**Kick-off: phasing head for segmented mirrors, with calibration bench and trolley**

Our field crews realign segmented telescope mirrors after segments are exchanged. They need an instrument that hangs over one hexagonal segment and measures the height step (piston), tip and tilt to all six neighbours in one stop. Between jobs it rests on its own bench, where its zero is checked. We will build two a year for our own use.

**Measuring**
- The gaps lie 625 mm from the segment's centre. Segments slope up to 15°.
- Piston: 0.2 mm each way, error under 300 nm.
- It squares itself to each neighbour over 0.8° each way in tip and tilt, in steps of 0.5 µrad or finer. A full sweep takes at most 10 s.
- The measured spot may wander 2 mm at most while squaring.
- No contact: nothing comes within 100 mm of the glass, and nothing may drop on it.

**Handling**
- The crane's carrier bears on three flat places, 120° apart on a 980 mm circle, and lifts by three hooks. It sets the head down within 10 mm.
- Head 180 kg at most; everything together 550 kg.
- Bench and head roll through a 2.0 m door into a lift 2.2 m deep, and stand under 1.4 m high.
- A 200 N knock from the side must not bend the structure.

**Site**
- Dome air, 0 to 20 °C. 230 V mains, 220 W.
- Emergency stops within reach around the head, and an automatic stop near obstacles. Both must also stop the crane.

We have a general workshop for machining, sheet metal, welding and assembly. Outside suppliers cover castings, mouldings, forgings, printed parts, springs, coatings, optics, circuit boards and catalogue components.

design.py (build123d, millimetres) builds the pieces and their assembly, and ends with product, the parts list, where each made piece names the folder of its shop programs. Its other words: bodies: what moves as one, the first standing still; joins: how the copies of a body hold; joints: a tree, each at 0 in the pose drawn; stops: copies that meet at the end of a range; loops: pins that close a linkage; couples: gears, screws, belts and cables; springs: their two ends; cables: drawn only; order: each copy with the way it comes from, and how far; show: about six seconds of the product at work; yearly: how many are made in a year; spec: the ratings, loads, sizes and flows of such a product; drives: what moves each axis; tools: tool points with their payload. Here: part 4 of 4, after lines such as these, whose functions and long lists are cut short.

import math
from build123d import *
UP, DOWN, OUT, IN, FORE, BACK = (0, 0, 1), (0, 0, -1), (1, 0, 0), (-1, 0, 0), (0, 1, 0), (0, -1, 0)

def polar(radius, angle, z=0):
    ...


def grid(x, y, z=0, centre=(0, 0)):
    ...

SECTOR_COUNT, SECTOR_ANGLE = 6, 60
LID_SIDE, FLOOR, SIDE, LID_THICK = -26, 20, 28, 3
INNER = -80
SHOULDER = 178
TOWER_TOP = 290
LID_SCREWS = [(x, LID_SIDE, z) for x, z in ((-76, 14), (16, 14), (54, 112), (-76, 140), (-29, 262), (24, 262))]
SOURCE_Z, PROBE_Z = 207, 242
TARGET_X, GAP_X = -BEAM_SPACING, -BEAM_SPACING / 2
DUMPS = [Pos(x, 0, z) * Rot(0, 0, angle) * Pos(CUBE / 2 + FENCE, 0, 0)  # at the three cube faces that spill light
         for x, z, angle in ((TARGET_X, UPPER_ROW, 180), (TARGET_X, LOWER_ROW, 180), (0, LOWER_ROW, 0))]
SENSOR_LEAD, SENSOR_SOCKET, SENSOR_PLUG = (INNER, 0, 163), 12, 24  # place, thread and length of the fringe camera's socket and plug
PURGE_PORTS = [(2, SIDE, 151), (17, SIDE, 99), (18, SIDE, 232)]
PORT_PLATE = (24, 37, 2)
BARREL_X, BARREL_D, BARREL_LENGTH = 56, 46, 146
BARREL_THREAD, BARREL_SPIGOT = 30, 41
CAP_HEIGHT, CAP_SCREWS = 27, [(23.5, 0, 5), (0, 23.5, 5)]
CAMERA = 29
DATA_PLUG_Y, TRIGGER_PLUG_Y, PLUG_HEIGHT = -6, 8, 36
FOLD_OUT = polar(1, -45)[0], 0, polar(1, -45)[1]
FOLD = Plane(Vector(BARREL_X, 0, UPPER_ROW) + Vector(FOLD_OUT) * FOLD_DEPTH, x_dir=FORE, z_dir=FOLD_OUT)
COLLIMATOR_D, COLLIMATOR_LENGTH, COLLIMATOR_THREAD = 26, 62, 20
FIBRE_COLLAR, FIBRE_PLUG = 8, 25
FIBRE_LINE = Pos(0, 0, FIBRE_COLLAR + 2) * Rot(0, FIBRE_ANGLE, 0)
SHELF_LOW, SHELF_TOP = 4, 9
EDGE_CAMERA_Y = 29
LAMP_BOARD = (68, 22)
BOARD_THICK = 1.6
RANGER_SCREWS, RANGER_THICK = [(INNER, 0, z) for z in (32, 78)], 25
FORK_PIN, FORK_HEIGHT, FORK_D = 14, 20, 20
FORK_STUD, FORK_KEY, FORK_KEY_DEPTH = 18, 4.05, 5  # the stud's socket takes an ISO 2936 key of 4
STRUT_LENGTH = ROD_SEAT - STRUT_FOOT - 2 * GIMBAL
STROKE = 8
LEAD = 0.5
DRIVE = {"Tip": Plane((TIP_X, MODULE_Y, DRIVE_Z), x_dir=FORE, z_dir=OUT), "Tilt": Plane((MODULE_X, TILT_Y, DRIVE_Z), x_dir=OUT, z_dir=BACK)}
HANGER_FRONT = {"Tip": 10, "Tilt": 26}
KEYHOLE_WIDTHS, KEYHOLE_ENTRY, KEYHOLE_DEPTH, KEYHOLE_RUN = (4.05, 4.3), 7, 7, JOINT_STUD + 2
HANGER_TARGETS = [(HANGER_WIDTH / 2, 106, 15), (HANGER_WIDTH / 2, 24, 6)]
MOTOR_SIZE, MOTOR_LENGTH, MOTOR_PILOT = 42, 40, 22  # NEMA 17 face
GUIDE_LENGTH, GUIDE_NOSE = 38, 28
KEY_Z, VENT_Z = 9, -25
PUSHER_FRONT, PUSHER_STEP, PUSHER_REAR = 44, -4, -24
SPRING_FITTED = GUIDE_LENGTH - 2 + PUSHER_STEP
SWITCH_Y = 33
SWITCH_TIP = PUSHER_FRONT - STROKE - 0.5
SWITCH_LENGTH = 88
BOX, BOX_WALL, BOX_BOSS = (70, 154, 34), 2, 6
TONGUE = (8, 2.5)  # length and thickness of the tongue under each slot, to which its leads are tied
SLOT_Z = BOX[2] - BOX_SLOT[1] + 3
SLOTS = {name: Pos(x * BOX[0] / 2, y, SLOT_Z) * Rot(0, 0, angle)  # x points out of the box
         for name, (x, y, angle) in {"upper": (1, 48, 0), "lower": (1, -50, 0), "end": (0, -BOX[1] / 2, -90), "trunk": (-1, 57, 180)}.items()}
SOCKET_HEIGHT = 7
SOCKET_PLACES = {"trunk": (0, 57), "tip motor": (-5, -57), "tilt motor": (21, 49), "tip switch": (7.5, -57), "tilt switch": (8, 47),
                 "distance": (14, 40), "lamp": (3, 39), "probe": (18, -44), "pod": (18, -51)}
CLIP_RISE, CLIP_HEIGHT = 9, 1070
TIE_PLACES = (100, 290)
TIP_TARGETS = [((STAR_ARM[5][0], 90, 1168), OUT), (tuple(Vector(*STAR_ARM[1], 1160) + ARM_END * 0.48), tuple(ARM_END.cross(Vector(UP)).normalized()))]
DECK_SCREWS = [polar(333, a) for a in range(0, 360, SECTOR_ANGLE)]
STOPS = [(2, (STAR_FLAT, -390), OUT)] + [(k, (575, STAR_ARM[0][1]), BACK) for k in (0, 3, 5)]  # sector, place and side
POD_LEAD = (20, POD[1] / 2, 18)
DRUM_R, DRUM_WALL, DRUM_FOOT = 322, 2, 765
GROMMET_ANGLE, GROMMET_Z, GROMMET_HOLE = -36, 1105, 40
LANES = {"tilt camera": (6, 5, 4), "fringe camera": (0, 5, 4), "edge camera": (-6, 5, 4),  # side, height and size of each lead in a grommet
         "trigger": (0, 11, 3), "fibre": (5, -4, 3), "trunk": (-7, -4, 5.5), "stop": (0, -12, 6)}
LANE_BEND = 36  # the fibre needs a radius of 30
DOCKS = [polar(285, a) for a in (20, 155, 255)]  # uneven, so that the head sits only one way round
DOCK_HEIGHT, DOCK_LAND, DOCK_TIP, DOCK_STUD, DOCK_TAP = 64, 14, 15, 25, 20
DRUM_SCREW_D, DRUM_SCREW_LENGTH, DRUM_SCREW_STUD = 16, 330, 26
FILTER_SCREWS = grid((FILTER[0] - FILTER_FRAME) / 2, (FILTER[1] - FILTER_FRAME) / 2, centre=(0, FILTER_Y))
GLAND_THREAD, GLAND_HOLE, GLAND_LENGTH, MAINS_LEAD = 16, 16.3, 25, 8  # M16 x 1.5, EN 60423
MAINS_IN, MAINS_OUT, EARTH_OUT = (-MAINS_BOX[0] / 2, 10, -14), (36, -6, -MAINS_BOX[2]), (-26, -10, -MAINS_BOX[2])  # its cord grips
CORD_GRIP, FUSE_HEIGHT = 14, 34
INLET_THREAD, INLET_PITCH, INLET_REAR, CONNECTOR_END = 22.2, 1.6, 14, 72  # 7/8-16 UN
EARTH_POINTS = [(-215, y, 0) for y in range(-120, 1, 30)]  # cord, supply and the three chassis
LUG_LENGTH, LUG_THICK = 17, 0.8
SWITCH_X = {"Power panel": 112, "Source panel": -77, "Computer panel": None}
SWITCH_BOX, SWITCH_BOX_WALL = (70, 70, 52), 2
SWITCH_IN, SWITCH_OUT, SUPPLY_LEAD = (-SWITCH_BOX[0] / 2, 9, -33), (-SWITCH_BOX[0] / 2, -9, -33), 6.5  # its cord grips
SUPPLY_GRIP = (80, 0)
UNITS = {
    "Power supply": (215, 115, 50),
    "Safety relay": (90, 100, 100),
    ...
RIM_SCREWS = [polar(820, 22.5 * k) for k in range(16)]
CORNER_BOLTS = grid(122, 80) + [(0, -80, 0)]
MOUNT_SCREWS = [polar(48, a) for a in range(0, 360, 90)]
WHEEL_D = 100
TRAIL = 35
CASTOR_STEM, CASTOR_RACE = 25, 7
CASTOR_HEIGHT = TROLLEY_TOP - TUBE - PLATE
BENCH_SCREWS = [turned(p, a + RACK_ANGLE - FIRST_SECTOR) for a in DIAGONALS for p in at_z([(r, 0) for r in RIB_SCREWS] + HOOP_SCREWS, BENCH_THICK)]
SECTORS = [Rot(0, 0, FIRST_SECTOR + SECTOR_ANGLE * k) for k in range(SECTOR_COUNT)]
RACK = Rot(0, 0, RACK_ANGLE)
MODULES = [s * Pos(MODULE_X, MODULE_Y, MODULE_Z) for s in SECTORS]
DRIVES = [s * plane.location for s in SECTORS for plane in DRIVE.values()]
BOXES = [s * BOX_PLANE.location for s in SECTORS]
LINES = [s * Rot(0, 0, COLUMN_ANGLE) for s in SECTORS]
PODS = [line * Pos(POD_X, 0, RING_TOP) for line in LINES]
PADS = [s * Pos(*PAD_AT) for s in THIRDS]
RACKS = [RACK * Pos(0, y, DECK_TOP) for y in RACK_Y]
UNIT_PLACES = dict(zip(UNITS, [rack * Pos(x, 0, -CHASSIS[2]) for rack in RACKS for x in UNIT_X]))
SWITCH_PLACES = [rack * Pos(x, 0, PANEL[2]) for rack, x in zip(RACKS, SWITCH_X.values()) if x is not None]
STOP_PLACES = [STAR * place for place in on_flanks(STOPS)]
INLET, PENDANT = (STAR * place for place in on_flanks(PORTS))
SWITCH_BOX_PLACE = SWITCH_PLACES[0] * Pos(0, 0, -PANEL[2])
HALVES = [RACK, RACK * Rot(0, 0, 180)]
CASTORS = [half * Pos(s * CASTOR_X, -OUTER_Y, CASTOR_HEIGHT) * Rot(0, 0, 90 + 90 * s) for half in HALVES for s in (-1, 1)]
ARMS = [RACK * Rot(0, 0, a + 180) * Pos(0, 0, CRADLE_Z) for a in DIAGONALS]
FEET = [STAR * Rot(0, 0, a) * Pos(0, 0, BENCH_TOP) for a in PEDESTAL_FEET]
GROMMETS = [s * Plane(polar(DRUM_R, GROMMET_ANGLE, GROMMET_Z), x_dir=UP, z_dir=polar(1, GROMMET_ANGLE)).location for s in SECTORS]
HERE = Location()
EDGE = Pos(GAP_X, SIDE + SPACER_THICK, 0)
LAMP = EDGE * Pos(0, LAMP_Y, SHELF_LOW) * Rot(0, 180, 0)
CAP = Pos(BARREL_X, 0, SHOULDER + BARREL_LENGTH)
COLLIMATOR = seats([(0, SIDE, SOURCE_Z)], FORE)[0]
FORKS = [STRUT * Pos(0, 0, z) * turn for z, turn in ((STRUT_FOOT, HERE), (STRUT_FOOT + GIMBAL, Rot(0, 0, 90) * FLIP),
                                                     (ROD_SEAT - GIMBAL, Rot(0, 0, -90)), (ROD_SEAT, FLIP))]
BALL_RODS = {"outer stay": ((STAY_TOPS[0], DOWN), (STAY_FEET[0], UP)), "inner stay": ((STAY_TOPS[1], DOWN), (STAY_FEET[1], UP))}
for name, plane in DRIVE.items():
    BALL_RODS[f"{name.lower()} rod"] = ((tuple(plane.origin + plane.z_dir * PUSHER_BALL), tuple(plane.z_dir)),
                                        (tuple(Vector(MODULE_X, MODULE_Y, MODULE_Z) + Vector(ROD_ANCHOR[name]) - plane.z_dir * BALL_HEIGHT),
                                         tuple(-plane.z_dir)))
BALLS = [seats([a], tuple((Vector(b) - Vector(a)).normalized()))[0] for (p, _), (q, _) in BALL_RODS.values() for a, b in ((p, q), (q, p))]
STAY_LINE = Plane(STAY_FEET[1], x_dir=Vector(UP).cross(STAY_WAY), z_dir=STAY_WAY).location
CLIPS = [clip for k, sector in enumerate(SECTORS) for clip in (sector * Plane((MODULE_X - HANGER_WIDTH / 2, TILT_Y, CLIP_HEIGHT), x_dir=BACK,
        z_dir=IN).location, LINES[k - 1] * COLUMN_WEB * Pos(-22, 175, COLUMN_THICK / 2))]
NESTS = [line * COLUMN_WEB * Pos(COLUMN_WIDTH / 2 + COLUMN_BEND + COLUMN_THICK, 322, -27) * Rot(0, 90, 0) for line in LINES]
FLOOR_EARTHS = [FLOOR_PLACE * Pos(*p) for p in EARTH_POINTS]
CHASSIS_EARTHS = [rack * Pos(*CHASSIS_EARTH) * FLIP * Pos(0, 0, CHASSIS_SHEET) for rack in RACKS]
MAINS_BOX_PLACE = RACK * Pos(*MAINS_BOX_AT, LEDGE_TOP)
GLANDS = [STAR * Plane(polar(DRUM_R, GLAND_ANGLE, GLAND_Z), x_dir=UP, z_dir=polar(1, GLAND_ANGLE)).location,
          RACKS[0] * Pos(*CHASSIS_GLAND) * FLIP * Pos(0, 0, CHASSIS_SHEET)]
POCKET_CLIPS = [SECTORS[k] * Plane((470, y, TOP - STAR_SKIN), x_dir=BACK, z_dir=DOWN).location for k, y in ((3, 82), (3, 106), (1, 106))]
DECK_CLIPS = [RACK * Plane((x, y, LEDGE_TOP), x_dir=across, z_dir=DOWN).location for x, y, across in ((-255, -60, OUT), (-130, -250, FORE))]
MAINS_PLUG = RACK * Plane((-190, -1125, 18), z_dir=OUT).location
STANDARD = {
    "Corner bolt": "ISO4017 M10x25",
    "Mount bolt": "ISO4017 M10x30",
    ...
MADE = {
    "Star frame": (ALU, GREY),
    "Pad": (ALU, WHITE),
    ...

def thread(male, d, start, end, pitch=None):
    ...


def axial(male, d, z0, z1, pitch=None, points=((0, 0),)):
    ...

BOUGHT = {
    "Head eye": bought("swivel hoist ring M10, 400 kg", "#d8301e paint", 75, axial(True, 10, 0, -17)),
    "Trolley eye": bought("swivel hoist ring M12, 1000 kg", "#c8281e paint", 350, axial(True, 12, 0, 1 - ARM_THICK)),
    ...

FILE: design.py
PLANNED = {
    "Housing": axial(False, 8, TOWER_TOP, TOWER_TOP - FORK_STUD - 2) + axial(False, BARREL_THREAD, SHOULDER, SHOULDER - 9, 1,
            [(BARREL_X, 0)]) + [thread(False, COLLIMATOR_THREAD, (0, SIDE, SOURCE_Z), (0, FLOOR, SOURCE_Z), 1)],
    "Barrel": axial(True, BARREL_THREAD, -2, -8, 1),
    "Collimator tube": axial(True, COLLIMATOR_THREAD, -2, -7, 1),
    "Gimbal fork": axial(True, 8, -2.5, -FORK_STUD),
    "Drum dowel": axial(False, 10, DOCK_HEIGHT, DOCK_HEIGHT - DOCK_TAP),
    "Drum screw": axial(True, 10, -3, -DRUM_SCREW_STUD),
    "Strut": axial(False, 8, 0, FORK_STUD + 2) + axial(False, 8, STRUT_LENGTH, STRUT_LENGTH - FORK_STUD - 2),
    **{f"{name} hanger": axial(False, 8, front, 0, 1, [(0, SWITCH_Y)]) for name, front in HANGER_FRONT.items()},
}
pieces = {name: {"folder": name.lower().replace(" ", "_"), "material": material, "finish": finish,
                 **({"threads": PLANNED[name]} if name in PLANNED else {})} for name, (material, finish) in MADE.items()}
STAINLESS = ("Frame target", "Hanger target", "Rim screw", "Bench screw", "Panel screw", "Deck screw", "Fixture screw", "Fixture plate screw",
             "Purge screw", "Camera plate screw", "Focus nut")
pieces |= BOUGHT | {name: {"bought": size, **({"finish": "stainless steel"} if name in STAINLESS else {})} for name, size in STANDARD.items()}
pieces |= {"Corner washer": {"bought": "ISO7089 M10"}, "Slide washer": {"bought": "ISO7089 M3"}}
pieces["Jack screw"]["finish"] = "blackened steel"


def of(name, k=0, count=1):
    """The names of the copies in the k-th set of this many."""
    return [f"{name}-{k * count + i + 1}" for i in range(count)]


def spot(frame, point):
    return [round(v, 4) for v in (frame * Pos(*point)).position]


def way(frame, direction):
    return [round(a - b, 6) for a, b in zip((frame * Pos(*direction)).position, frame.position)]


def put(copies, frame=HERE, side=UP, travel=40):
    return {"put": copies, "from": way(frame, side), "travel": travel}


def led(copies, frame, path):
    """Put in along these straight moves, which are listed from its place outward."""
    return {"put": copies, "path": [way(frame, move) for move in path]}


def first(copies):
    return {"put": copies}


def built(name, steps, frame=HERE, side=UP, travel=40, path=None):
    """A group that is built aside and then put in."""
    last = led(["@" + name], frame, path) if path else put(["@" + name], frame, side, travel)
    return [{"group": name, "steps": steps}, last]


MODULE_PIECES = {
    "Housing": 1, "Lid": 1, "Lid screw": len(LID_SCREWS), "Front cover": 1, "Side cover": 1, "Cover screw": 10,
    "Baseplate": 1, "Baseplate screw": 3, "Splitter cube": 4, "Double prism": 1, "Step plate": 1, "Fold prism": 1, "Exit window": 2,
    "Path wedge": 1, "Wedge slide": 1, "Slide washer": 2, "Slide screw": 2, "Foot cover": 1, "Port plate": 1, "Trigger plug": 1,
    "Fringe camera": 1, "Fringe camera screw": 2, "Camera socket": 1, "Fold mount": 1, "Fold mirror": 1, "Fold screw": 2,
    "Beam dump": len(DUMPS), "Purge screw": len(PURGE_PORTS), "Camera plate": 1, "Camera plate screw": 2,
    "Barrel": 1, "Barrel lens": 1, "Camera cap": 1, "Cap screw": 2, "Tilt camera": 1, "Camera plug": 1,
    "Collimator tube": 1, "Collimator lens": 1, "Fibre connector": 1, "Focus nut": 1, "Temperature probe": 1,
    "Stay bracket": 1, "Bracket screw": 2, "Bracket dowel": 2, "Stay foot nut": 2, "Distance sensor": 1, "Ranger screw": 2,
    "Edge spacer": 1, "Edge bracket": 1, "Edge screw": 2, "Edge camera": 1, "Edge camera screw": 2, "Lamp board": 1, "Lamp screw": 2}
GIMBAL_SWING = {"upper tip pin": 2.6, "upper tilt pin": 3.1, "lower tilt pin": 4.5, "lower tip pin": 3.7}  # degrees, with both pushers at their stops
BALL_SWING = {"outer stay": 1.3, "inner stay": 1.3, "tip rod": 3, "tilt rod": 2.5}  # likewise; a free joint swings 15
# Nothing may fall on a mirror: the nuts of rods and pads have nylon inserts; all other threads of the head but the drum screws take
# low-outgassing thread lock; and the drum's air inlet has a mesh
bodies, joins, joints, loops, couples, stops, springs, drives, tools = {"frame": ["Star frame-1"]}, [], [], [], [], [], [], [], []
head = [first(["Star frame-1"]), put(["Mains inlet-1"], INLET, UP, 25), put(["Pendant socket-1"], PENDANT, UP, 20)]
for k, place in enumerate(STOP_PLACES):
    head += [put(of("Stop button", k), place, UP, 50), led(of("Ring nut", len(SWITCH_PLACES) + k), place, [(0, 0, -43), (-45, 0, 0)])]
joins += [[clip, "Star frame-1", "glue"] for clip in of("Cable clip", 0, len(CLIPS + POCKET_CLIPS))[len(CLIPS):]]
head += [put(of("Cable clip", len(CLIPS) + k), side=DOWN, travel=60) for k in range(len(POCKET_CLIPS))]

for k, (sector, module) in enumerate(zip(SECTORS, MODULES)):
    n, m = k + 1, {name: of(name, k, count) for name, count in MODULE_PIECES.items()}
    forks, links, pins, discs = of("Gimbal fork", k, 4), of("Gimbal link", k, 2), of("Gimbal pin", k, 4), of("Gimbal spring", k, 4)
    sockets, balls, thrusts = of("Joint socket", k, 8), of("Joint ball", k, 8), of("Thrust washer", k, 4)
    rods = of("Stay", k, 2) + of("Tip rod", k) + of("Tilt rod", k)
    bodies[f"module {n}"] = [copy for copies in m.values() for copy in copies] + [forks[0], pins[0]] + sockets[1::2]
    bodies |= {f"upper link {n}": links[1:] + discs[2:] + thrusts[2:], f"strut {n}": of("Strut", k) + forks[1:3] + pins[1:3],
               f"lower link {n}": links[:1] + discs[:2] + thrusts[:2]}
    chain = ["frame", f"upper link {n}", f"strut {n}", f"lower link {n}", f"module {n}"]
    for (name, swing), fork, on, moves in zip(GIMBAL_SWING.items(), FORKS[::-1], chain, chain[1:]):
        joints.append({"name": f"{name} {n}", "type": "hinge", "on": on, "moves": moves, "at": spot(sector * fork, (0, 0, FORK_PIN)),
                       "axis": way(sector * fork, FORE), "range": [-swing, swing]})

    # Optics are bonded with low-shrinkage epoxy that is set by ultraviolet light. The two cubes over the reference segment go against their fences.
    # The two over the target are held in an aligner, over a lit flat and under an autocollimator, until they are set: the upper one so that both
    # beams leave parallel within 0.1 mrad, the lower one for the fringes' spacing. With the module squared on its flat and the lid off, the wedge slide
    # is then moved until the fringe packet lies in the middle of the middle band, and clamped; what is left is stored as the module's zero
    optics = m["Splitter cube"] + m["Double prism"] + m["Step plate"] + m["Fold prism"] + m["Beam dump"]
    joins += [[glass, m["Baseplate"][0], "glue"] for glass in optics] + [[glass, m["Housing"][0], "glue"] for glass in m["Exit window"]]
    joins += [[m[glass][0], m[cell][0], "glue"]
              for glass, cell in (("Fold mirror", "Fold mount"), ("Barrel lens", "Barrel"), ("Collimator lens", "Collimator tube"),
                                  ("Path wedge", "Wedge slide"))]
    joins += [[pin, fork, "press"] for pin, fork in zip(pins, forks)] + [[dowel, m["Housing"][0], "press"] for dowel in m["Bracket dowel"]]

    def ball_rod(i):
        """A rod with a ball joint screwed into each end."""
        return [first([rods[i]])] + [put([balls[j], sockets[j]], sector * BALLS[j], DOWN, 30) for j in (2 * i, 2 * i + 1)]

    def in_turn(*moves):
        return [put(m[name], module, side, travel) for name, side, travel in moves]

    def pinned(i, side):
        return [put([forks[i]], sector, side, 30), put([pins[i]], sector * FORKS[i], BACK, 25)]

    def sprung_link(i, side):
        """A link with its springs and thrust washers greased into their recesses, which centre them on the pin holes within 0.05."""
        seated = [put([copies[j]], sector * FORKS[j], FORE, 10) for j in (2 * i, 2 * i + 1) for copies in (discs, thrusts)]
        return built(f"sprung link {2 * k + i + 1}", [first([links[i]])] + seated, sector, side, 20)

    steps = [first(m["Housing"])] + in_turn(("Bracket dowel", FORE, 10), ("Purge screw", FORE, 10), ("Camera socket", IN, 10))
    steps += in_turn(("Fringe camera", BACK, 60), ("Fringe camera screw", UP, 20))
    compensator = built(f"compensator {n}", [first(m["Wedge slide"]), put(m["Path wedge"], module, BACK, 10)], module, BACK, 25)
    steps += built(f"interferometer {n}", [first(m["Baseplate"]), put(optics, module, BACK, 25), *compensator,
                                           *in_turn(("Slide washer", BACK, 20), ("Slide screw", BACK, 30))], module, BACK, 60)
    steps += in_turn(("Baseplate screw", BACK, 55), ("Lid", BACK, 15), ("Lid screw", BACK, 15), ("Exit window", DOWN, 10))
    steps += in_turn(("Front cover", OUT, 35), ("Foot cover", OUT, 70), ("Side cover", FORE, 10))
    steps += [put(m["Cover screw"][:8], module, OUT, 70), put(m["Cover screw"][8:], module, FORE, 10)]
    steps += built(f"fold mirror {n}", [first(m["Fold mount"]), put(m["Fold mirror"], module * FOLD.location, DOWN, 10)], module, FOLD_OUT, 30)
    steps += in_turn(("Fold screw", FOLD_OUT, 15))
    steps += built(f"tip-tilt sensor {n}", [first(m["Barrel"]), put(m["Barrel lens"], module, UP, 155)], module, UP, 130)
    steps += [put(m["Camera cap"], module, UP, 20), put(m["Cap screw"][:1], module, OUT, 10), put(m["Cap screw"][1:], module, FORE, 10),
              put(m["Tilt camera"] + m["Camera plug"] + m["Trigger plug"], module, UP, 15)]
    steps += in_turn(("Camera plate", OUT, 15), ("Camera plate screw", OUT, 15))
    receptacle = built(f"receptacle {n}", [first(m["Fibre connector"]), put(m["Focus nut"], module, BACK, 15)], module, FORE, 12)
    steps += built(f"collimator {n}", [first(m["Collimator tube"]), put(m["Collimator lens"], module, BACK, 12), *receptacle], module, FORE, 15)
    steps += in_turn(("Port plate", FORE, 80), ("Temperature probe", FORE, 25), ("Stay bracket", FORE, 15), ("Bracket screw", FORE, 55))
    steps += in_turn(("Distance sensor", IN, 10), ("Ranger screw", IN, 35))
    for i in (0, 1):
        steps += built(f"stay {2 * k + i + 1}", ball_rod(i), module, UP, 25) + [put(m["Stay foot nut"][i:i + 1], module, DOWN, 20)]
    steps += [put(m["Edge spacer"], module, FORE, 10)]
    steps += built(f"edge viewer {n}", [first(m["Edge bracket"]), put(m["Edge camera"], module, UP, 55),
                                        put(m["Edge camera screw"], module, DOWN, 25), put(m["Lamp board"], module, DOWN, 25),
                                        put(m["Lamp screw"], module, DOWN, 20)], module, FORE, 10)
    steps += [put(m["Edge screw"], module, FORE, 90)]
    steps += built(f"gimballed strut {n}", [first(of("Strut", k)), put([forks[1]], sector, DOWN, 25), put([forks[2]], sector, UP, 25),
                                            *sprung_link(0, DOWN), put([pins[1]], sector * FORKS[1], BACK, 25),
                                            *sprung_link(1, UP), put([pins[2]], sector * FORKS[2], BACK, 25),
                                            *pinned(0, DOWN), *pinned(3, UP)], module, UP, 25)
    # A key in each stud's socket holds it from above while its nut is tightened; that in the top fork also sets the module's yaw
    head += built(f"sensing module {n}", steps, module, DOWN, 80)
    head += [put(of("Strut washer", k) + of("Stay washer", k, 2), travel=20), put(of("Strut nut", k) + of("Stay nut", k, 2), travel=20)]
    tools.append({"on": m["Housing"][0], "at": spot(module, (0, 0, 0)), "payload_kg": 0})

    carriers = ["frame", "frame"]
    for i, name in enumerate(DRIVE):
        j, axis, drive = 2 * k + i, f"{name.lower()} {n}", DRIVES[2 * k + i]
        guide, pusher, key, spring, motor, screw, flag, switch, nut = (of(piece, j)
                for piece in ("Guide", "Pusher", "Key pin", "Preload spring", "Motor", "Lead screw", "Flag", "Home switch", "Switch nut"))
        pushing, turning = f"{name.lower()} pusher {n}", f"{name.lower()} rotor {n}"
        bodies |= {pushing: pusher + flag + [sockets[4 + 2 * i]], turning: screw}
        carriers.append(pushing)
        joints.append({"name": axis, "type": "slide", "on": "frame", "moves": pushing, "at": spot(drive, (0, 0, KEY_Z)), "axis": way(drive, UP),
                       "range": [-STROKE, STROKE]})
        joints.append({"name": f"{name.lower()} screw {n}", "type": "hinge", "on": "frame", "moves": turning,
                       "at": spot(drive, (0, 0, -GUIDE_LENGTH - MOTOR_LENGTH / 2)), "axis": way(drive, UP)})
        couples.append({"follows": f"{name.lower()} screw {n}", "drive": axis, "ratio": -360 / LEAD, "between": screw + pusher})
        stops += [{"joint": axis, "at": end, "between": pusher + key} for end in (-STROKE, STROKE)]
        springs.append({"copy": spring[0], "from": ["frame", spot(drive, (0, 0, PUSHER_STEP - SPRING_FITTED))],
                        "to": [pushing, spot(drive, (0, 0, PUSHER_STEP))]})
        # The driver is trimmed to 0.45 A: 0.135 N m through the 0.5 mm lead at 15 % efficiency gives 254 N, of which the spring takes up to 50
        drives.append({"joint": axis, "by": motor + screw, "rated": 80, "peak": 200, "speed": 2, "brake": False})
        steps = [first(of(f"{name} hanger", k)), put(of("Hanger dowel", j, 2), travel=20)]
        steps += built(f"{axis} guide", [first(guide), put(pusher, drive, UP, 80), put(key, drive, FORE, 20), put(spring, drive, DOWN, 45)], drive,
                       DOWN, 90)
        steps += [put(motor + screw, drive, DOWN, 50), put(of("Motor screw", j, 4), drive, UP, 80), put(switch, drive, DOWN, 120),
                  put(nut, drive, UP, 30), put(flag, drive, UP, 10)]
        steps += built(f"{axis} rod", ball_rod(2 + i), drive, UP, 20)
        steps += [put(of("Hanger target", k, len(HANGER_TARGETS)), drive, OUT, 12)] if name == "Tilt" else []
        # A drive is raised into its keyholes and slid to their ends, while its rod's stud is screwed into the tower; four screws from above then hold it.
        # It is changed as a unit, and the tip drive takes its box with it
        head += built(f"{axis} drive", steps, drive, path=[(0, 0, -KEYHOLE_RUN), (0, -20, 0)] + ([(0, 0, -110), (0, -480, 0)] if name == "Tip" else []))
        head += [put(of("Hanger screw", j, 4), travel=70)]
        joins += [[dowel, of(f"{name} hanger", k)[0], "press"] for dowel in of("Hanger dowel", j, 2)]

    for i, (name, ((start, _), (end, _))) in enumerate(BALL_RODS.items()):
        along = way(sector * BALLS[2 * i], UP)
        bodies[f"{name} {n}"] = [rods[i]] + balls[2 * i:2 * i + 2]
        joints.append({"name": f"{name} ball {n}", "type": "ball", "on": carriers[i], "moves": f"{name} {n}", "at": spot(sector, start),
                       "axis": along, "range": [-BALL_SWING[name], BALL_SWING[name]]})
        loops.append({"type": "ball", "between": [f"{name} {n}", f"module {n}"], "at": spot(sector, end), "axis": along})
    bodies[f"inner stay {n}"] += of("Cable tie", k, 2)
    joins += [[tie, rods[1], "tie"] for tie in of("Cable tie", k, 2)]
    head += [{"put": of("Cable tie", k, 2), "in_place": "tied"}]

for k, line in enumerate(LINES):
    head += [put(of("Column", k), line, DOWN, 20), put(of("Column screw", k, 4), line, DOWN, 25), put(of("Target nest", k), NESTS[k], UP, 10)]
    joins.append(of("Target nest", k) + of("Column", k) + ["glue"])
    head += [put([copy], SECTORS[k], out, 12) for copy, (_, out) in zip(of("Frame target", k, 2), TIP_TARGETS)]
for k, box in enumerate(BOXES):
    head += built(f"drive electronics {k + 1}", [first(of("Drive box", k)), put(of("Drive board", k), box, UP, 40)], box, UP, 5)
    head += [put(of("Board screw", k, 4), box, UP, 45), put(of("Box lid", k), box, UP, 5), put(of("Box screw", k, 2), box, UP, 12)]
    joins += [[tie, of("Drive box", k)[0], "tie"] for tie in of("Box tie", k, len(SLOTS))]
    head += [{"put": of("Box tie", k, len(SLOTS)), "in_place": "tied"}]
    for clip, place, carrier in zip(of("Cable clip", k, 2), CLIPS[2 * k:], of("Tilt hanger", k) + of("Column", (k - 1) % SECTOR_COUNT)):
        joins.append([clip, carrier, "glue"])
        head += [put([clip], place, UP, 15)]
for k, pad in enumerate(PADS):
    joins += [[stud_name, of("Pad", k)[0], "press"] for stud_name in of("Pad stud", k, 2)]
    head += built(f"pad {k + 1}", [first(of("Pad", k)), put(of("Pad stud", k, 2), travel=20)], travel=20)
    head += [put(of("Pad nut", k, 2), side=DOWN, travel=60), put(of("Head eye", k))]
    head += [put(of("Ring segment", k), side=DOWN, travel=40),
             put(of("Ring screw", k * 2 + 1, 4) + of("Ring screw", (k * 2 + 2) % SECTOR_COUNT, 4), travel=22)]
head += [put(of("Ring splice", 0, 3), travel=15), put(of("Splice screw", 0, 6), travel=22)]
for k, pod in enumerate(PODS):
    steps = [first(of("Pod", k)), put(of("Clearance sensor", k), side=DOWN, travel=30), put(of("Pod sensor screw", k, 2), side=DOWN, travel=30),
             put(of("Pod bracket", k), pod, IN, 10), put(of("Pod screw", k, 2), pod, IN, 40), put(of("Pod front screw", k, 2), pod, OUT, 15)]
    head += built(f"pod {k + 1}", steps, travel=15) + [led(of("Pod foot screw", k, 2), pod, [(0, 0, 70), (220, 0, 0)])]

# Drum and pedestal are TIG welded, trolley and cradle MAG welded. The dock bushes are welded from inside only, so that the drum's floor sits flat
joins += [["Drum shell-1", name, "weld"] for name in ("Deck-1", "Drum floor-1")]
joins += [[name, "Drum shell-1", "snap"] for name in of("Grommet", 0, SECTOR_COUNT)]
joins += [[bush, "Drum floor-1", "weld"] for bush in of("Dock bush", 0, len(DOCKS))]
steps = [first(["Drum shell-1"]), put(["Drum floor-1"], side=DOWN), put(of("Dock bush", 0, len(DOCKS)), travel=420), put(["Deck-1"]),
         *[put(of(f"Earth {name}", 0, len(RACKS) + len(EARTH_POINTS))[len(RACKS):], travel=420) for name in ("washer", "lug")],
         put(of("Earth screw", 0, len(EARTH_POINTS)), travel=420), put(["Air filter-1"], travel=420),
         put(of("Filter screw", 0, len(FILTER_SCREWS)), travel=420), led(["Mains box-1"], RACK, [(0, 0, -10), (0, 150, 0), (0, 0, 120)]),
         put(of("Mains box screw", 0, 2), travel=20), put(["Fuse holder-1"], travel=50)]
for k, (clip, inward) in enumerate(zip(of("Cable clip", 0, len(CLIPS + POCKET_CLIPS + DECK_CLIPS))[-len(DECK_CLIPS):], (OUT, FORE))):
    joins.append([clip, "Deck-1", "glue"])
    steps += [led([clip], RACK, [(0, 0, -10), tuple(Vector(inward) * 100), (0, 0, 60)])]
head += built("drum", steps, travel=480) + [put(of(f"Deck {name}", 0, len(DECK_SCREWS)), travel=60) for name in ("washer", "screw")]
head += [put(["Gland-1"], GLANDS[0], UP, 12), led(["Gland nut-1"], GLANDS[0], [(0, 0, -150), (120, 0, 0)])]
head += [put(of("Grommet", k), grommet, UP, 12) for k, grommet in enumerate(GROMMETS)]

order = [first(["End tube-1"]), put(of("Inner tube", 0, 2)), put(["End tube-2"]), put(of("Tie tube", 0, 4)), put(of("Side tube", 0, 2)),
         put(of("Corner plate", 0, 4)), put(of("Castor pad", 0, 4), side=DOWN)]

for h, half in enumerate(HALVES):
    side_tube, inner_tube = of("Side tube", h)[0], of("Inner tube", h)[0]
    joins += [[long, short, "weld"] for long in (side_tube, inner_tube) for short in of("End tube", 0, 2) + of("Tie tube", h, 2)]
    for i, s in enumerate((-1, 1)):
        c = 2 * h + i
        joins += [[of("Corner plate", c)[0], name, "weld"] for name in (side_tube, inner_tube, of("End tube", (h + i) % 2)[0])]
        joins += [[of("Castor pad", c)[0], side_tube, "weld"], [of("Tube cap", c)[0], side_tube, "press"]]
        order += [put(of("Tube cap", c), half, (s, 0, 0), 25), put(of("Castor head", c) + of("Castor fork", c) + of("Castor wheel", c), side=DOWN)]
        bodies |= {f"fork {c + 1}": of("Castor fork", c), f"wheel {c + 1}": of("Castor wheel", c)}
        joints.append({"name": f"swivel {c + 1}", "type": "hinge", "on": "frame", "moves": f"fork {c + 1}", "at": spot(CASTORS[c], (0, 0, -CASTOR_RACE)),
                       "axis": list(UP), "holds_by": of("Castor head", c) + of("Castor fork", c)})
        joints.append({"name": f"castor {c + 1}", "type": "hinge", "on": f"fork {c + 1}", "moves": f"wheel {c + 1}",
                       "at": spot(CASTORS[c], (TRAIL, 0, WHEEL_D / 2 - CASTOR_HEIGHT)), "axis": way(CASTORS[c], FORE),
                       "holds_by": of("Castor fork", c) + of("Castor wheel", c)})
        joins += [[of("Cradle arm", c)[0], name, "weld"] for name in ["Cradle plate-1"] + of("Cradle rib", c) + of("Cradle keel", i)]
        joins += [of("Cradle hoop", c) + of("Cradle rib", end % len(ARMS)) + ["weld"] for end in (c, c + 1)]
        joins += [of("Cradle flange", c) + of("Cradle rib", c) + ["weld"]] + [[pad, *of("Cradle hoop", c), "weld"] for pad in of("Cradle pad", c, 2)]
        order += [put(of("Jack screw", c), side=DOWN, travel=60)]
        order += built(f"mount {c + 1}", [first(of("Mount plate", c)), put(of("Rubber mount", c)), put(of("Mount screw", c, len(MOUNT_SCREWS)), side=DOWN)])
joins += [[keel, "Cradle plate-1", "weld"] for keel in of("Cradle keel", 0, 2)] + [of("Cradle keel", 0, 2) + ["weld"]]
order += [put(of(f"Corner {name}", 0, 4 * len(CORNER_BOLTS))) for name in ("washer", "bolt")]
order += built("cradle", [first(["Cradle plate-1"]), put(of("Cradle arm", 0, 4)), *[put(of("Cradle keel", i), side=DOWN, travel=80) for i in (0, 1)],
                          put(of("Cradle rib", 0, 4)), put(of("Cradle hoop", 0, 4), travel=60), put(of("Cradle flange", 0, 4) + of("Cradle pad", 0, 8))],
               travel=80)
order += [put(of("Mount bolt", 0, 8)), put(of("Trolley eye", 0, 4))]
order += [put(["Bench plate-1"]), put(of("Bench screw", 0, len(BENCH_SCREWS))), put(["Bench rim-1"]), put(of("Rim screw", 0, len(RIM_SCREWS)))]
order += [put(of(name, 0, SECTOR_COUNT * count))
          for name, count in (("Fixture plate", 1), ("Fixture plate screw", 4), ("Mirror holder", 1), ("Fixture screw", 4), ("Mirror", 1),
                              ("Gap bar", 1), ("Bar screw", 2))]
joins += [of("Mirror", k) + of("Mirror holder", k) + ["glue"] for k in range(SECTOR_COUNT)]  # on three dabs of silicone, which leave the glass flat
joins += [["Pedestal shell-1", name, "weld"] for name in ["Pedestal ring-1"] + of("Pedestal foot", 0, len(FEET))]
order += built("pedestal", [first(["Pedestal shell-1"]), put(["Pedestal ring-1"]), put(of("Pedestal foot", 0, len(FEET)), side=DOWN),
                            put(of("Drum dowel", 0, len(DOCKS))), put(of("Dowel nut", 0, len(DOCKS)), side=DOWN, travel=300)])
order += [put(of(name, 0, 2 * len(FEET))) for name in ("Pedestal screw", "Foot bolt")]
# The drum screws hold the head only while the trolley is moved. They are greased, and worked from above; undone, they stand proud on the dowels and
# stay in the drum
order += built("head", head, travel=150) + [put(of("Drum screw", 0, len(DOCKS)), travel=400)]
for k, name in enumerate(SWITCH_X):
    units = [f"{piece}-1" for piece in list(UNITS)[2 * k:2 * k + 2]]
    joins.append(of("Earth stud", k) + of("Chassis", k) + ["press"])
    steps = [first(of("Chassis", k)), put(of("Earth stud", k), travel=180), put(units, travel=180), put(of("Unit screw", k, 4), side=DOWN, travel=15)]
    steps += [put(of(f"Earth {piece}", k), side=DOWN, travel=15) for piece in ("washer", "lug", "nut")]
    steps += [put(["Gland-2"], side=DOWN, travel=15), put(["Gland nut-2"], travel=180)] if name == "Power panel" else []
    switch = [put(of("Rotary switch", k), travel=55), put(of("Ring nut", k), side=DOWN, travel=50)] if SWITCH_X[name] else []
    if name == "Power panel":
        switch.insert(1, put(["Switch box-1"], side=DOWN, travel=50))
        switch += [put(["Switch box lid-1"], side=DOWN, travel=10), put(of("Switch box screw", 0, 2), side=DOWN, travel=15)]
    steps += built(f"{name.lower()} {k + 1}", [first([f"{name}-1"])] + switch, travel=70)
    steps += [put(of("Handle", k, 2)), put(of("Handle screw", k, 4), side=DOWN, travel=20)]
    order += built(f"plug-in unit {k + 1}", steps, travel=230) + [put(of("Panel screw", k, 2), travel=50)]
order += [put(["Mains connector-1"], INLET, UP, 30), put(["Mains plug-1"])]

# Rails. Mains, 230 V 1 A: plug, cord, locking inlet in the star's side, gland in the drum's wall, mains box with the T4A fuse in the live core,
#   gland in the power chassis, two-pole power switch in its own closed box, potted power supply. All live terminals lie in those two boxes; outside
#   them the leads are sheathed, and gripped wherever they pass a wall. What falls or is pushed through the panels' slots meets 24 V at most.
#   The cord stays with the trolley; over the mirror the carrier's leads come from above to the inlet and the pendant socket.
#   The cord's earth goes first to the drum's floor, and from there a lead each to the supply and the three bare chassis, which the panels lie on.
#   The serrated deck washers bond the star to the drum.
#   24 V, 13 A from the power supply, fused at the safety relay's terminals: computer 1.9 A, hub 2.1 A, light source 0.6 A, six drive boards 0.2 A each.
#   24 V motor rail, 1.4 A as trimmed and 4.2 A at most, through the safety relay's contacts.
#   9 V 0.5 A and 5 V 0.1 A on each drive board. 5 V USB, 8.4 A from the hub.
# Each drive board hangs on one trunk lead (24 V, motor rail, 0 V, RS-485, pod contact) and serves its sector:
#   tip and tilt motors, 0.45 A a coil and 1 A at most: a TMC2209 each, by the motor leads. The screws lock themselves, so there are no brakes.
#   home switches: two pulled-up inputs, by the switch leads. Distance sensor: 4 to 20 mA input, by the distance lead.
#   temperature probe: analogue input, by the orange lead. Lamp board: a transistor, by the lamp lead.
#   clearance sensor: by the pod lead and on through the trunk to the safety relay.
# The three cameras of a module each have a USB lead to the hub; its yellow fibre comes from the splitter. A grey lead from one of the computer's
#   outputs triggers the tip-tilt camera with each exposure.
# The four stop buttons round the star (in series), the pendant socket and the clearance sensors are wired to the safety relay, which cuts the motor
#   rail and the light source, and opens a contact on two poles of the pendant socket that stops the carrier. The pendant's data go on from the
#   relay's terminals to the computer. There is no fan: air rises through the filter in the drum's floor and leaves through the panels.
# The leads of the plug-in units hang in loops, so that each unit lifts clear of the deck before it is unplugged.
# A lead with several cores is drawn as one, to the middle of its plug or terminals
cables = []


def lead(d, colour, start, end, *runs):
    """A cable through runs of (body, frame, points), with its direction at both ends. A run that is held straight adds its direction."""
    stations = [(body, Vector(spot(frame, point)), Vector(way(frame, *held)) if held else None) for body, frame, points, *held in runs
                for point in points]
    legs = [b[1] - a[1] for a, b in zip(stations, stations[1:])]
    ways = [Vector(way(runs[0][1], start)), *(a / a.dot(a) + b / b.dot(b) for a, b in zip(legs, legs[1:])), Vector(way(runs[-1][1], end))]
    through = [[body, [round(v, 1) for v in point], [round(v, 3) for v in (held or free).normalized()]]
               for (body, point, held), free in zip(stations, ways)]
    cables.append({"d": d, "finish": colour, "through": through})


def fixed(frame, *points):
    return "frame", frame, list(points)


def into_drum(k, lane, unit_name, terminal):
    """From over the drive box through the grommet, down the drum's wall and up to a unit's underside."""
    side, high, _ = LANES[lane]
    stations = [(DRUM_R - 36 - high, 4, 985), (DRUM_R - 85 - high, 6, 900 - 8 * k)]
    return (("frame", GROMMETS[k], [(high, -side, z) for z in (4, -6)], DOWN),
            *[("frame", GROMMETS[k], [(x - LANE_BEND, -side, -6 - z)], (-z, 0, -x)) for x, z, _ in (polar(LANE_BEND + high, a) for a in (45, 90))],
            fixed(SECTORS[k], *[polar(r, GROMMET_ANGLE + turn + math.degrees(side / r), z + high) for r, turn, z in stations]),
            fixed(UNIT_PLACES[unit_name], (*terminal, 0)))


def over_box(lane):
    side, high, _ = LANES[lane]
    return [(470 + side, -192 + side, 1128 + high), (398, -223 + side, 1131 + high), (325, -229 + side, 1129 + high)]


def board_socket(k, name):
    return fixed(BOXES[k], (*SOCKET_PLACES[name], BOX_BOSS + BOARD_THICK + SOCKET_HEIGHT))


def into_box(k, name, slot, side):
    """Through the tie at a slot of the drive box to the board's socket."""
    return ("frame", BOXES[k] * SLOTS[slot], [(x, side, 0) for x in (TONGUE[0] - 2, 0)], IN), board_socket(k, name)


def clipped(clip, i):
    """One of the four places in a cable clip, from below."""
    x, z, _ = grid(2.8, 2.8, centre=(0, CLIP_RISE))[i]
    return "frame", clip, [(x, 0, z)], FORE


def tied(k, i):
    """One of the four places in the ties of the inner stay."""
    x, y, _ = grid(2.05, 2.05, centre=(10.2, 0))[i]
    return f"inner stay {k + 1}", SECTORS[k] * STAY_LINE, [(x, y, z) for z in TIE_PLACES], UP


SIDEWAYS = (-1, 0, -1)
BLACK_LEAD, GREY_LEAD = "black rubber", "#a9adb0 plastic"
for k, (sector, module) in enumerate(zip(SECTORS, MODULES)):
    body, tip, tilt = f"module {k + 1}", DRIVES[2 * k], DRIVES[2 * k + 1]
    hanger_clip, column_clip, hub = CLIPS[2 * k], CLIPS[2 * k + 1], 20 * k - 50
    plug_top = CAP_HEIGHT + CAMERA + PLUG_HEIGHT
    motor_plug, switch_plug = (-MOTOR_SIZE / 2 - 6, 0, 4.5 - GUIDE_LENGTH - MOTOR_LENGTH), (0, SWITCH_Y, SWITCH_TIP - SWITCH_LENGTH)
    lead(4, BLACK_LEAD, UP, UP, (body, module * CAP, [(0, DATA_PLUG_Y, plug_top), (-8, 6, plug_top + 35)]),
         fixed(sector, (655, -140, 1130), (570, -150, 1118), *over_box("tilt camera")), *into_drum(k, "tilt camera", "Camera hub", (hub, -18)))
    lead(3, GREY_LEAD, UP, UP, (body, module * CAP, [(0, TRIGGER_PLUG_Y, plug_top), (-6, 18, plug_top + 38)]),
         fixed(sector, (657, -132, 1134), (570, -143, 1126), *over_box("trigger")), *into_drum(k, "trigger", "Computer", (12 * k - 70, 12)))
    lead(0.5, "#c98a2b plastic", IN, IN, (body, module, [(x, 0, SENSOR_LEAD[2]) for x in (TARGET_X - 14, INNER + 8)]))
    lead(4, BLACK_LEAD, IN, UP, (body, module, [(INNER - SENSOR_PLUG, 0, SENSOR_LEAD[2]), (-126, 24, 173), (-88, 52, 190)]), tied(k, 2),
         fixed(sector, (535, -108, 1128), *over_box("fringe camera")), *into_drum(k, "fringe camera", "Camera hub", (hub, 0)))
    lead(4, "white plastic", UP, UP, (body, module * EDGE, [(0, EDGE_CAMERA_Y, SHELF_TOP + 46), (-8, 62, 92), (-38, 48, 158)]), tied(k, 1),
         fixed(sector, (540, -98, 1130), *over_box("edge camera")), *into_drum(k, "edge camera", "Camera hub", (hub, 18)))
    lead(2, "#8a4a38 plastic", FORE, SIDEWAYS, (body, module * LAMP,
                                                [(0, LAMP_BOARD[1] / 2, BOARD_THICK + 2.5), (0, 25, -6), (12, 18, -80), (36, -8, -150)]), tied(k, 0),
         fixed(sector, (528, -100, 1116), (455, -212, 1088)), *into_box(k, "lamp", "upper", -9))
    lead(3.5, GREY_LEAD, UP, SIDEWAYS, (body, module, [(INNER - RANGER_THICK / 2, 10, 86), (-92, 28, 135), (-66, 48, 180)]), tied(k, 3),
         fixed(sector, (532, -114, 1116), (458, -216, 1094)), *into_box(k, "distance", "upper", -5))
    lead(3, "#e8892c plastic", FORE, SIDEWAYS, (body, module, [(0, SIDE + PORT_PLATE[2] + 48, PROBE_Z), (-2, 135, PROBE_Z - 5)]),
         fixed(sector, (630, 45, 918), (608, 95, 985)), clipped(hanger_clip, 2),
         fixed(sector, (585, 78, 1126), (530, -50, 1136), (505, -180, 1112), (490, -232, 1040)),
         *into_box(k, "probe", "lower", 6))
    lead(3, "#e6d690 plastic", UP, UP,
         (body, module * COLLIMATOR * Pos(0, 0, COLLIMATOR_LENGTH) * FIBRE_LINE, [(0, 0, FIBRE_PLUG), (0, 0, FIBRE_PLUG + 15)]),
         fixed(sector, (632, 35, 890), (603, 92, 975)), clipped(hanger_clip, 3),
         fixed(sector, (575, 72, 1128), (515, -50, 1128), *over_box("fibre")), *into_drum(k, "fibre", "Fibre splitter", (0.8 * hub, 0)))
    lead(4, BLACK_LEAD, IN, (-0.2, 0, -1), fixed(tilt, motor_plug, (-52, 16, -68), (-52, 70, -30)), clipped(hanger_clip, 0),
         fixed(sector, (585, 100, 1112), (535, 30, 1100), (475, -90, 1105), (445, -215, 1104)),
         *into_box(k, "tilt motor", "upper", 5))
    lead(3.5, GREY_LEAD, DOWN, SIDEWAYS, fixed(tilt, switch_plug, (-8, 44, -80), (-36, 72, -68)), clipped(hanger_clip, 1),
         fixed(sector, (590, 96, 1104), (545, 35, 1060), (480, -85, 1075), (448, -210, 1094)),
         *into_box(k, "tilt switch", "upper", 0))
    lead(4, BLACK_LEAD, IN, (0, 1, -1), fixed(tip, motor_plug, (-50, -6, -66)),
         fixed(BOXES[k], (-26, -BOX[1] / 2 - 34, SLOT_Z + 2)), *into_box(k, "tip motor", "end", -5))
    lead(3.5, GREY_LEAD, DOWN, (0, 1, -1), fixed(tip, switch_plug, (-16, 30, -74), (-52, 14, -70)),
         fixed(BOXES[k], (-14, -BOX[1] / 2 - 34, SLOT_Z + 12)), *into_box(k, "tip switch", "end", 7))
    lead(4, BLACK_LEAD, FORE, SIDEWAYS, fixed(PODS[k - 1], (POD_LEAD[0], 19, POD_LEAD[2]), POD_LEAD, (4, 101, 22), (-50, 88, 30), (-124, 50, 85)),
         clipped(column_clip, 1),
         fixed(sector, (442, -262, 945)), *into_box(k, "pod", "lower", -1))
    lead(5.5, "#8fa596 plastic", (-1, 0, 1), UP, board_socket(k, "trunk"), ("frame", BOXES[k] * SLOTS["trunk"], [(0, 0, 0), (TONGUE[0], 0, 0)], OUT),
         *into_drum(k, "trunk", "Safety relay", (24 * (k // 2 - 1), 24 * (k % 2 - 0.5))))

SUPPLY, RELAY, SOURCE, SPLITTER, COMPUTER, HUB = UNIT_PLACES.values()
LUG_END, EARTH_LEAD = (LUG_LENGTH, 0, LUG_THICK + 2.2), "#9db83a plastic"
SWITCH_TERMINALS = [(x, 0, -36) for x in (-11, 11)]
SWITCH_REACH = SWITCH_BOX[0] / 2 - math.sqrt(SWITCH_TERMINALS[1][0] ** 2 - SWITCH_IN[1] ** 2)  # from a cord grip to the power switch's side


def looped(d, colour, a, start, b, end, sag=45):
    """A lead between the undersides of two units."""
    lead(d, colour, DOWN, UP, fixed(a, (*start, 0)), fixed(HERE, tuple((Vector(spot(a, (*start, -sag))) + Vector(spot(b, (*end, -sag)))) / 2)),
         fixed(b, (*end, 0)))


def through_clip(clip):
    return "frame", clip, [(0, 0, CLIP_RISE)], FORE


lead(11, BLACK_LEAD, DOWN, DOWN, fixed(MAINS_PLUG, (0, 0, 0)),
     fixed(RACK, (-285, -1112, 55), (-337, -1030, 180), (-368, -905, 250), (-430, -742, 284), (-372, -530, 330), (-396, -396, 350),
           (-600, -250, 300), (-800, -70, 262), (-885, 20, 480), (-845, 25, 800), (-765, 35, 1090)), fixed(INLET, (0, 0, CONNECTOR_END)))
CORD_END, LOOP_START = MAINS_BOX_PLACE * Pos(*MAINS_IN) * Pos(11, 0, 0), MAINS_BOX_PLACE * Pos(*MAINS_OUT) * Pos(0, 0, 10)
lead(MAINS_LEAD, BLACK_LEAD, DOWN, OUT, fixed(INLET, (0, 0, -INLET_REAR)), fixed(SECTORS[3], (540, 112, 1180)), through_clip(POCKET_CLIPS[0]),
     fixed(SECTORS[3], (405, 82, 1156)), ("frame", GLANDS[0], [(0, 0, GLAND_LENGTH), (0, 0, -8)], DOWN), fixed(RACK, (-264, 62, 1138)),
     through_clip(DECK_CLIPS[0]), fixed(RACK, (-226, -208, 1147)), through_clip(DECK_CLIPS[1]),
     ("frame", CORD_END, [(-11 - CORD_GRIP, 0, 0), (0, 0, 0)], OUT))
lead(3, "brown plastic", OUT, OUT, fixed(CORD_END, (0, 0, -2)), fixed(MAINS_BOX_PLACE, (-5, 0, -22)))
lead(3, "brown plastic", OUT, DOWN, fixed(MAINS_BOX_PLACE, (5, 0, -22)), fixed(LOOP_START, (-1.5, -1, 0)))
lead(3, "blue plastic", OUT, DOWN, fixed(CORD_END, (0, 1.7, 1)), fixed(MAINS_BOX_PLACE, (10, 12, -14)), fixed(LOOP_START, (1.5, 1, 0)))
lead(3, EARTH_LEAD, OUT, IN, fixed(CORD_END, (0, -1.7, 1)), ("frame", MAINS_BOX_PLACE * Pos(*EARTH_OUT), [(0, 0, 4), (0, 0, -CORD_GRIP)], DOWN),
     fixed(RACK, (-10, -245, 900), (-95, -160, 800)), fixed(FLOOR_EARTHS[0], LUG_END))
lead(MAINS_LEAD, BLACK_LEAD, DOWN, OUT, ("frame", LOOP_START, [(0, 0, 0), (0, 0, -10 - CORD_GRIP)], DOWN),
     fixed(RACK, (70, -262, 915), (62, -182, 845), (53, -108, 900)), ("frame", GLANDS[1], [(0, 0, GLAND_LENGTH), (0, 0, -30)], DOWN),
     ("frame", SWITCH_BOX_PLACE, [(-84, 13, -68)], UP), ("frame", SWITCH_BOX_PLACE * Pos(*SWITCH_IN), [(-CORD_GRIP, 0, 0), (SWITCH_REACH, 0, 0)], OUT))
lead(SUPPLY_LEAD, BLACK_LEAD, IN, DOWN, ("frame", SWITCH_BOX_PLACE * Pos(*SWITCH_OUT), [(SWITCH_REACH, 0, 0), (-CORD_GRIP, 0, 0)], IN),
     fixed(SWITCH_BOX_PLACE, (-91, -4, -52)), ("frame", SUPPLY * Pos(*SUPPLY_GRIP, UNITS["Power supply"][2]), [(0, 0, CORD_GRIP), (0, 0, 0)], DOWN))
lead(3, EARTH_LEAD, OUT, UP, fixed(FLOOR_EARTHS[1], LUG_END, (130, 15, 30), (250, -20, 60), (150, -60, 130)), fixed(SUPPLY, (-30, 0, 0)))
for floor_earth, chassis_earth in zip(FLOOR_EARTHS[2:], CHASSIS_EARTHS):
    lead(3, EARTH_LEAD, OUT, IN, fixed(floor_earth, LUG_END, (150, 0, 12), (330, 0, 45)), fixed(chassis_earth, (110, 0, 80), (55, 0, 14), LUG_END))
looped(6, "red plastic", SUPPLY, (80, 0), RELAY, (-38, 0))
looped(5, "red plastic", RELAY, (38, 20), HUB, (-60, -22), 185)
looped(6, GREY_LEAD, RELAY, (-38, 20), COMPUTER, (20, -15), 175)
looped(4.5, BLACK_LEAD, COMPUTER, (75, 15), HUB, (-62, 15))
looped(3, "#e6d690 plastic", SOURCE, (50, 18), SPLITTER, (-30, 18), 52)
lead(4, "red plastic", DOWN, IN, fixed(RELAY, (-38, -20, 0), (-45, 60, -190)), ("frame", RACKS[1], [(45, 0, z) for z in (-190, -110)], UP),
     fixed(SWITCH_PLACES[1], (70, 0, -42), SWITCH_TERMINALS[1]))
lead(4, "red plastic", IN, DOWN, fixed(SWITCH_PLACES[1], SWITCH_TERMINALS[0]), fixed(SOURCE, (-45, 0, 122), (-62, 0, UNITS["Light source"][2])))
for place, rear, clip, k, terminal in ((PENDANT, -8, POCKET_CLIPS[1], 4, (38, -20)), (STOP_PLACES[0], -45, POCKET_CLIPS[2], 2, (38, 0))):
    lead(6, "yellow plastic", DOWN, UP, fixed(place, (0, 0, rear)), fixed(SECTORS[k - 1], (520, 130, 1181)), through_clip(clip),
         fixed(SECTORS[k - 1], (408, 108, 1150), (372, 148, 1091)), *into_drum(k, "stop", "Safety relay", terminal))
for place, (k, _, _), terminal in zip(STOP_PLACES[1:], STOPS[1:], ((12, 24), (12, -24), (-12, -24))):
    lead(6, "yellow plastic", DOWN, UP, fixed(place, (0, 0, -45)), fixed(SECTORS[k], (550, -128, 1168), (504, -154, 1153), (478, -212, 1124),
         *over_box("stop")[1:]), *into_drum(k, "stop", "Safety relay", terminal))


def aim(tips, tilts):
    return {f"{name} {k + 1}": values[k] for name, values in (("tip", tips), ("tilt", tilts)) for k in range(SECTOR_COUNT)}


product = {
    "name": "Six-module mirror phasing head", "yearly": 2, "pieces": pieces, "bodies": bodies, "joins": joins, "joints": joints, "loops": loops,
    "couples": couples, "stops": stops, "springs": springs, "drives": drives, "tools": tools, "cables": cables, "order": order,
    "show": [{"move": aim([-STROKE] * 6, [-STROKE] * 6), "seconds": 1.2}, {"light": True, "seconds": 0.4},
             {"move": aim([STROKE] * 6, [-STROKE] * 6), "seconds": 1.6}, {"move": aim([STROKE] * 6, [STROKE] * 6), "seconds": 1.6},
             {"move": aim([2, -3, 1, -2, 3, -1], [-2, 1, 3, -1, -3, 2]), "seconds": 1}, {"move": aim([0] * 6, [0] * 6), "seconds": 0.8}],
    "spec": {"grams": 440000, "volts": 230, "watts": 220}}
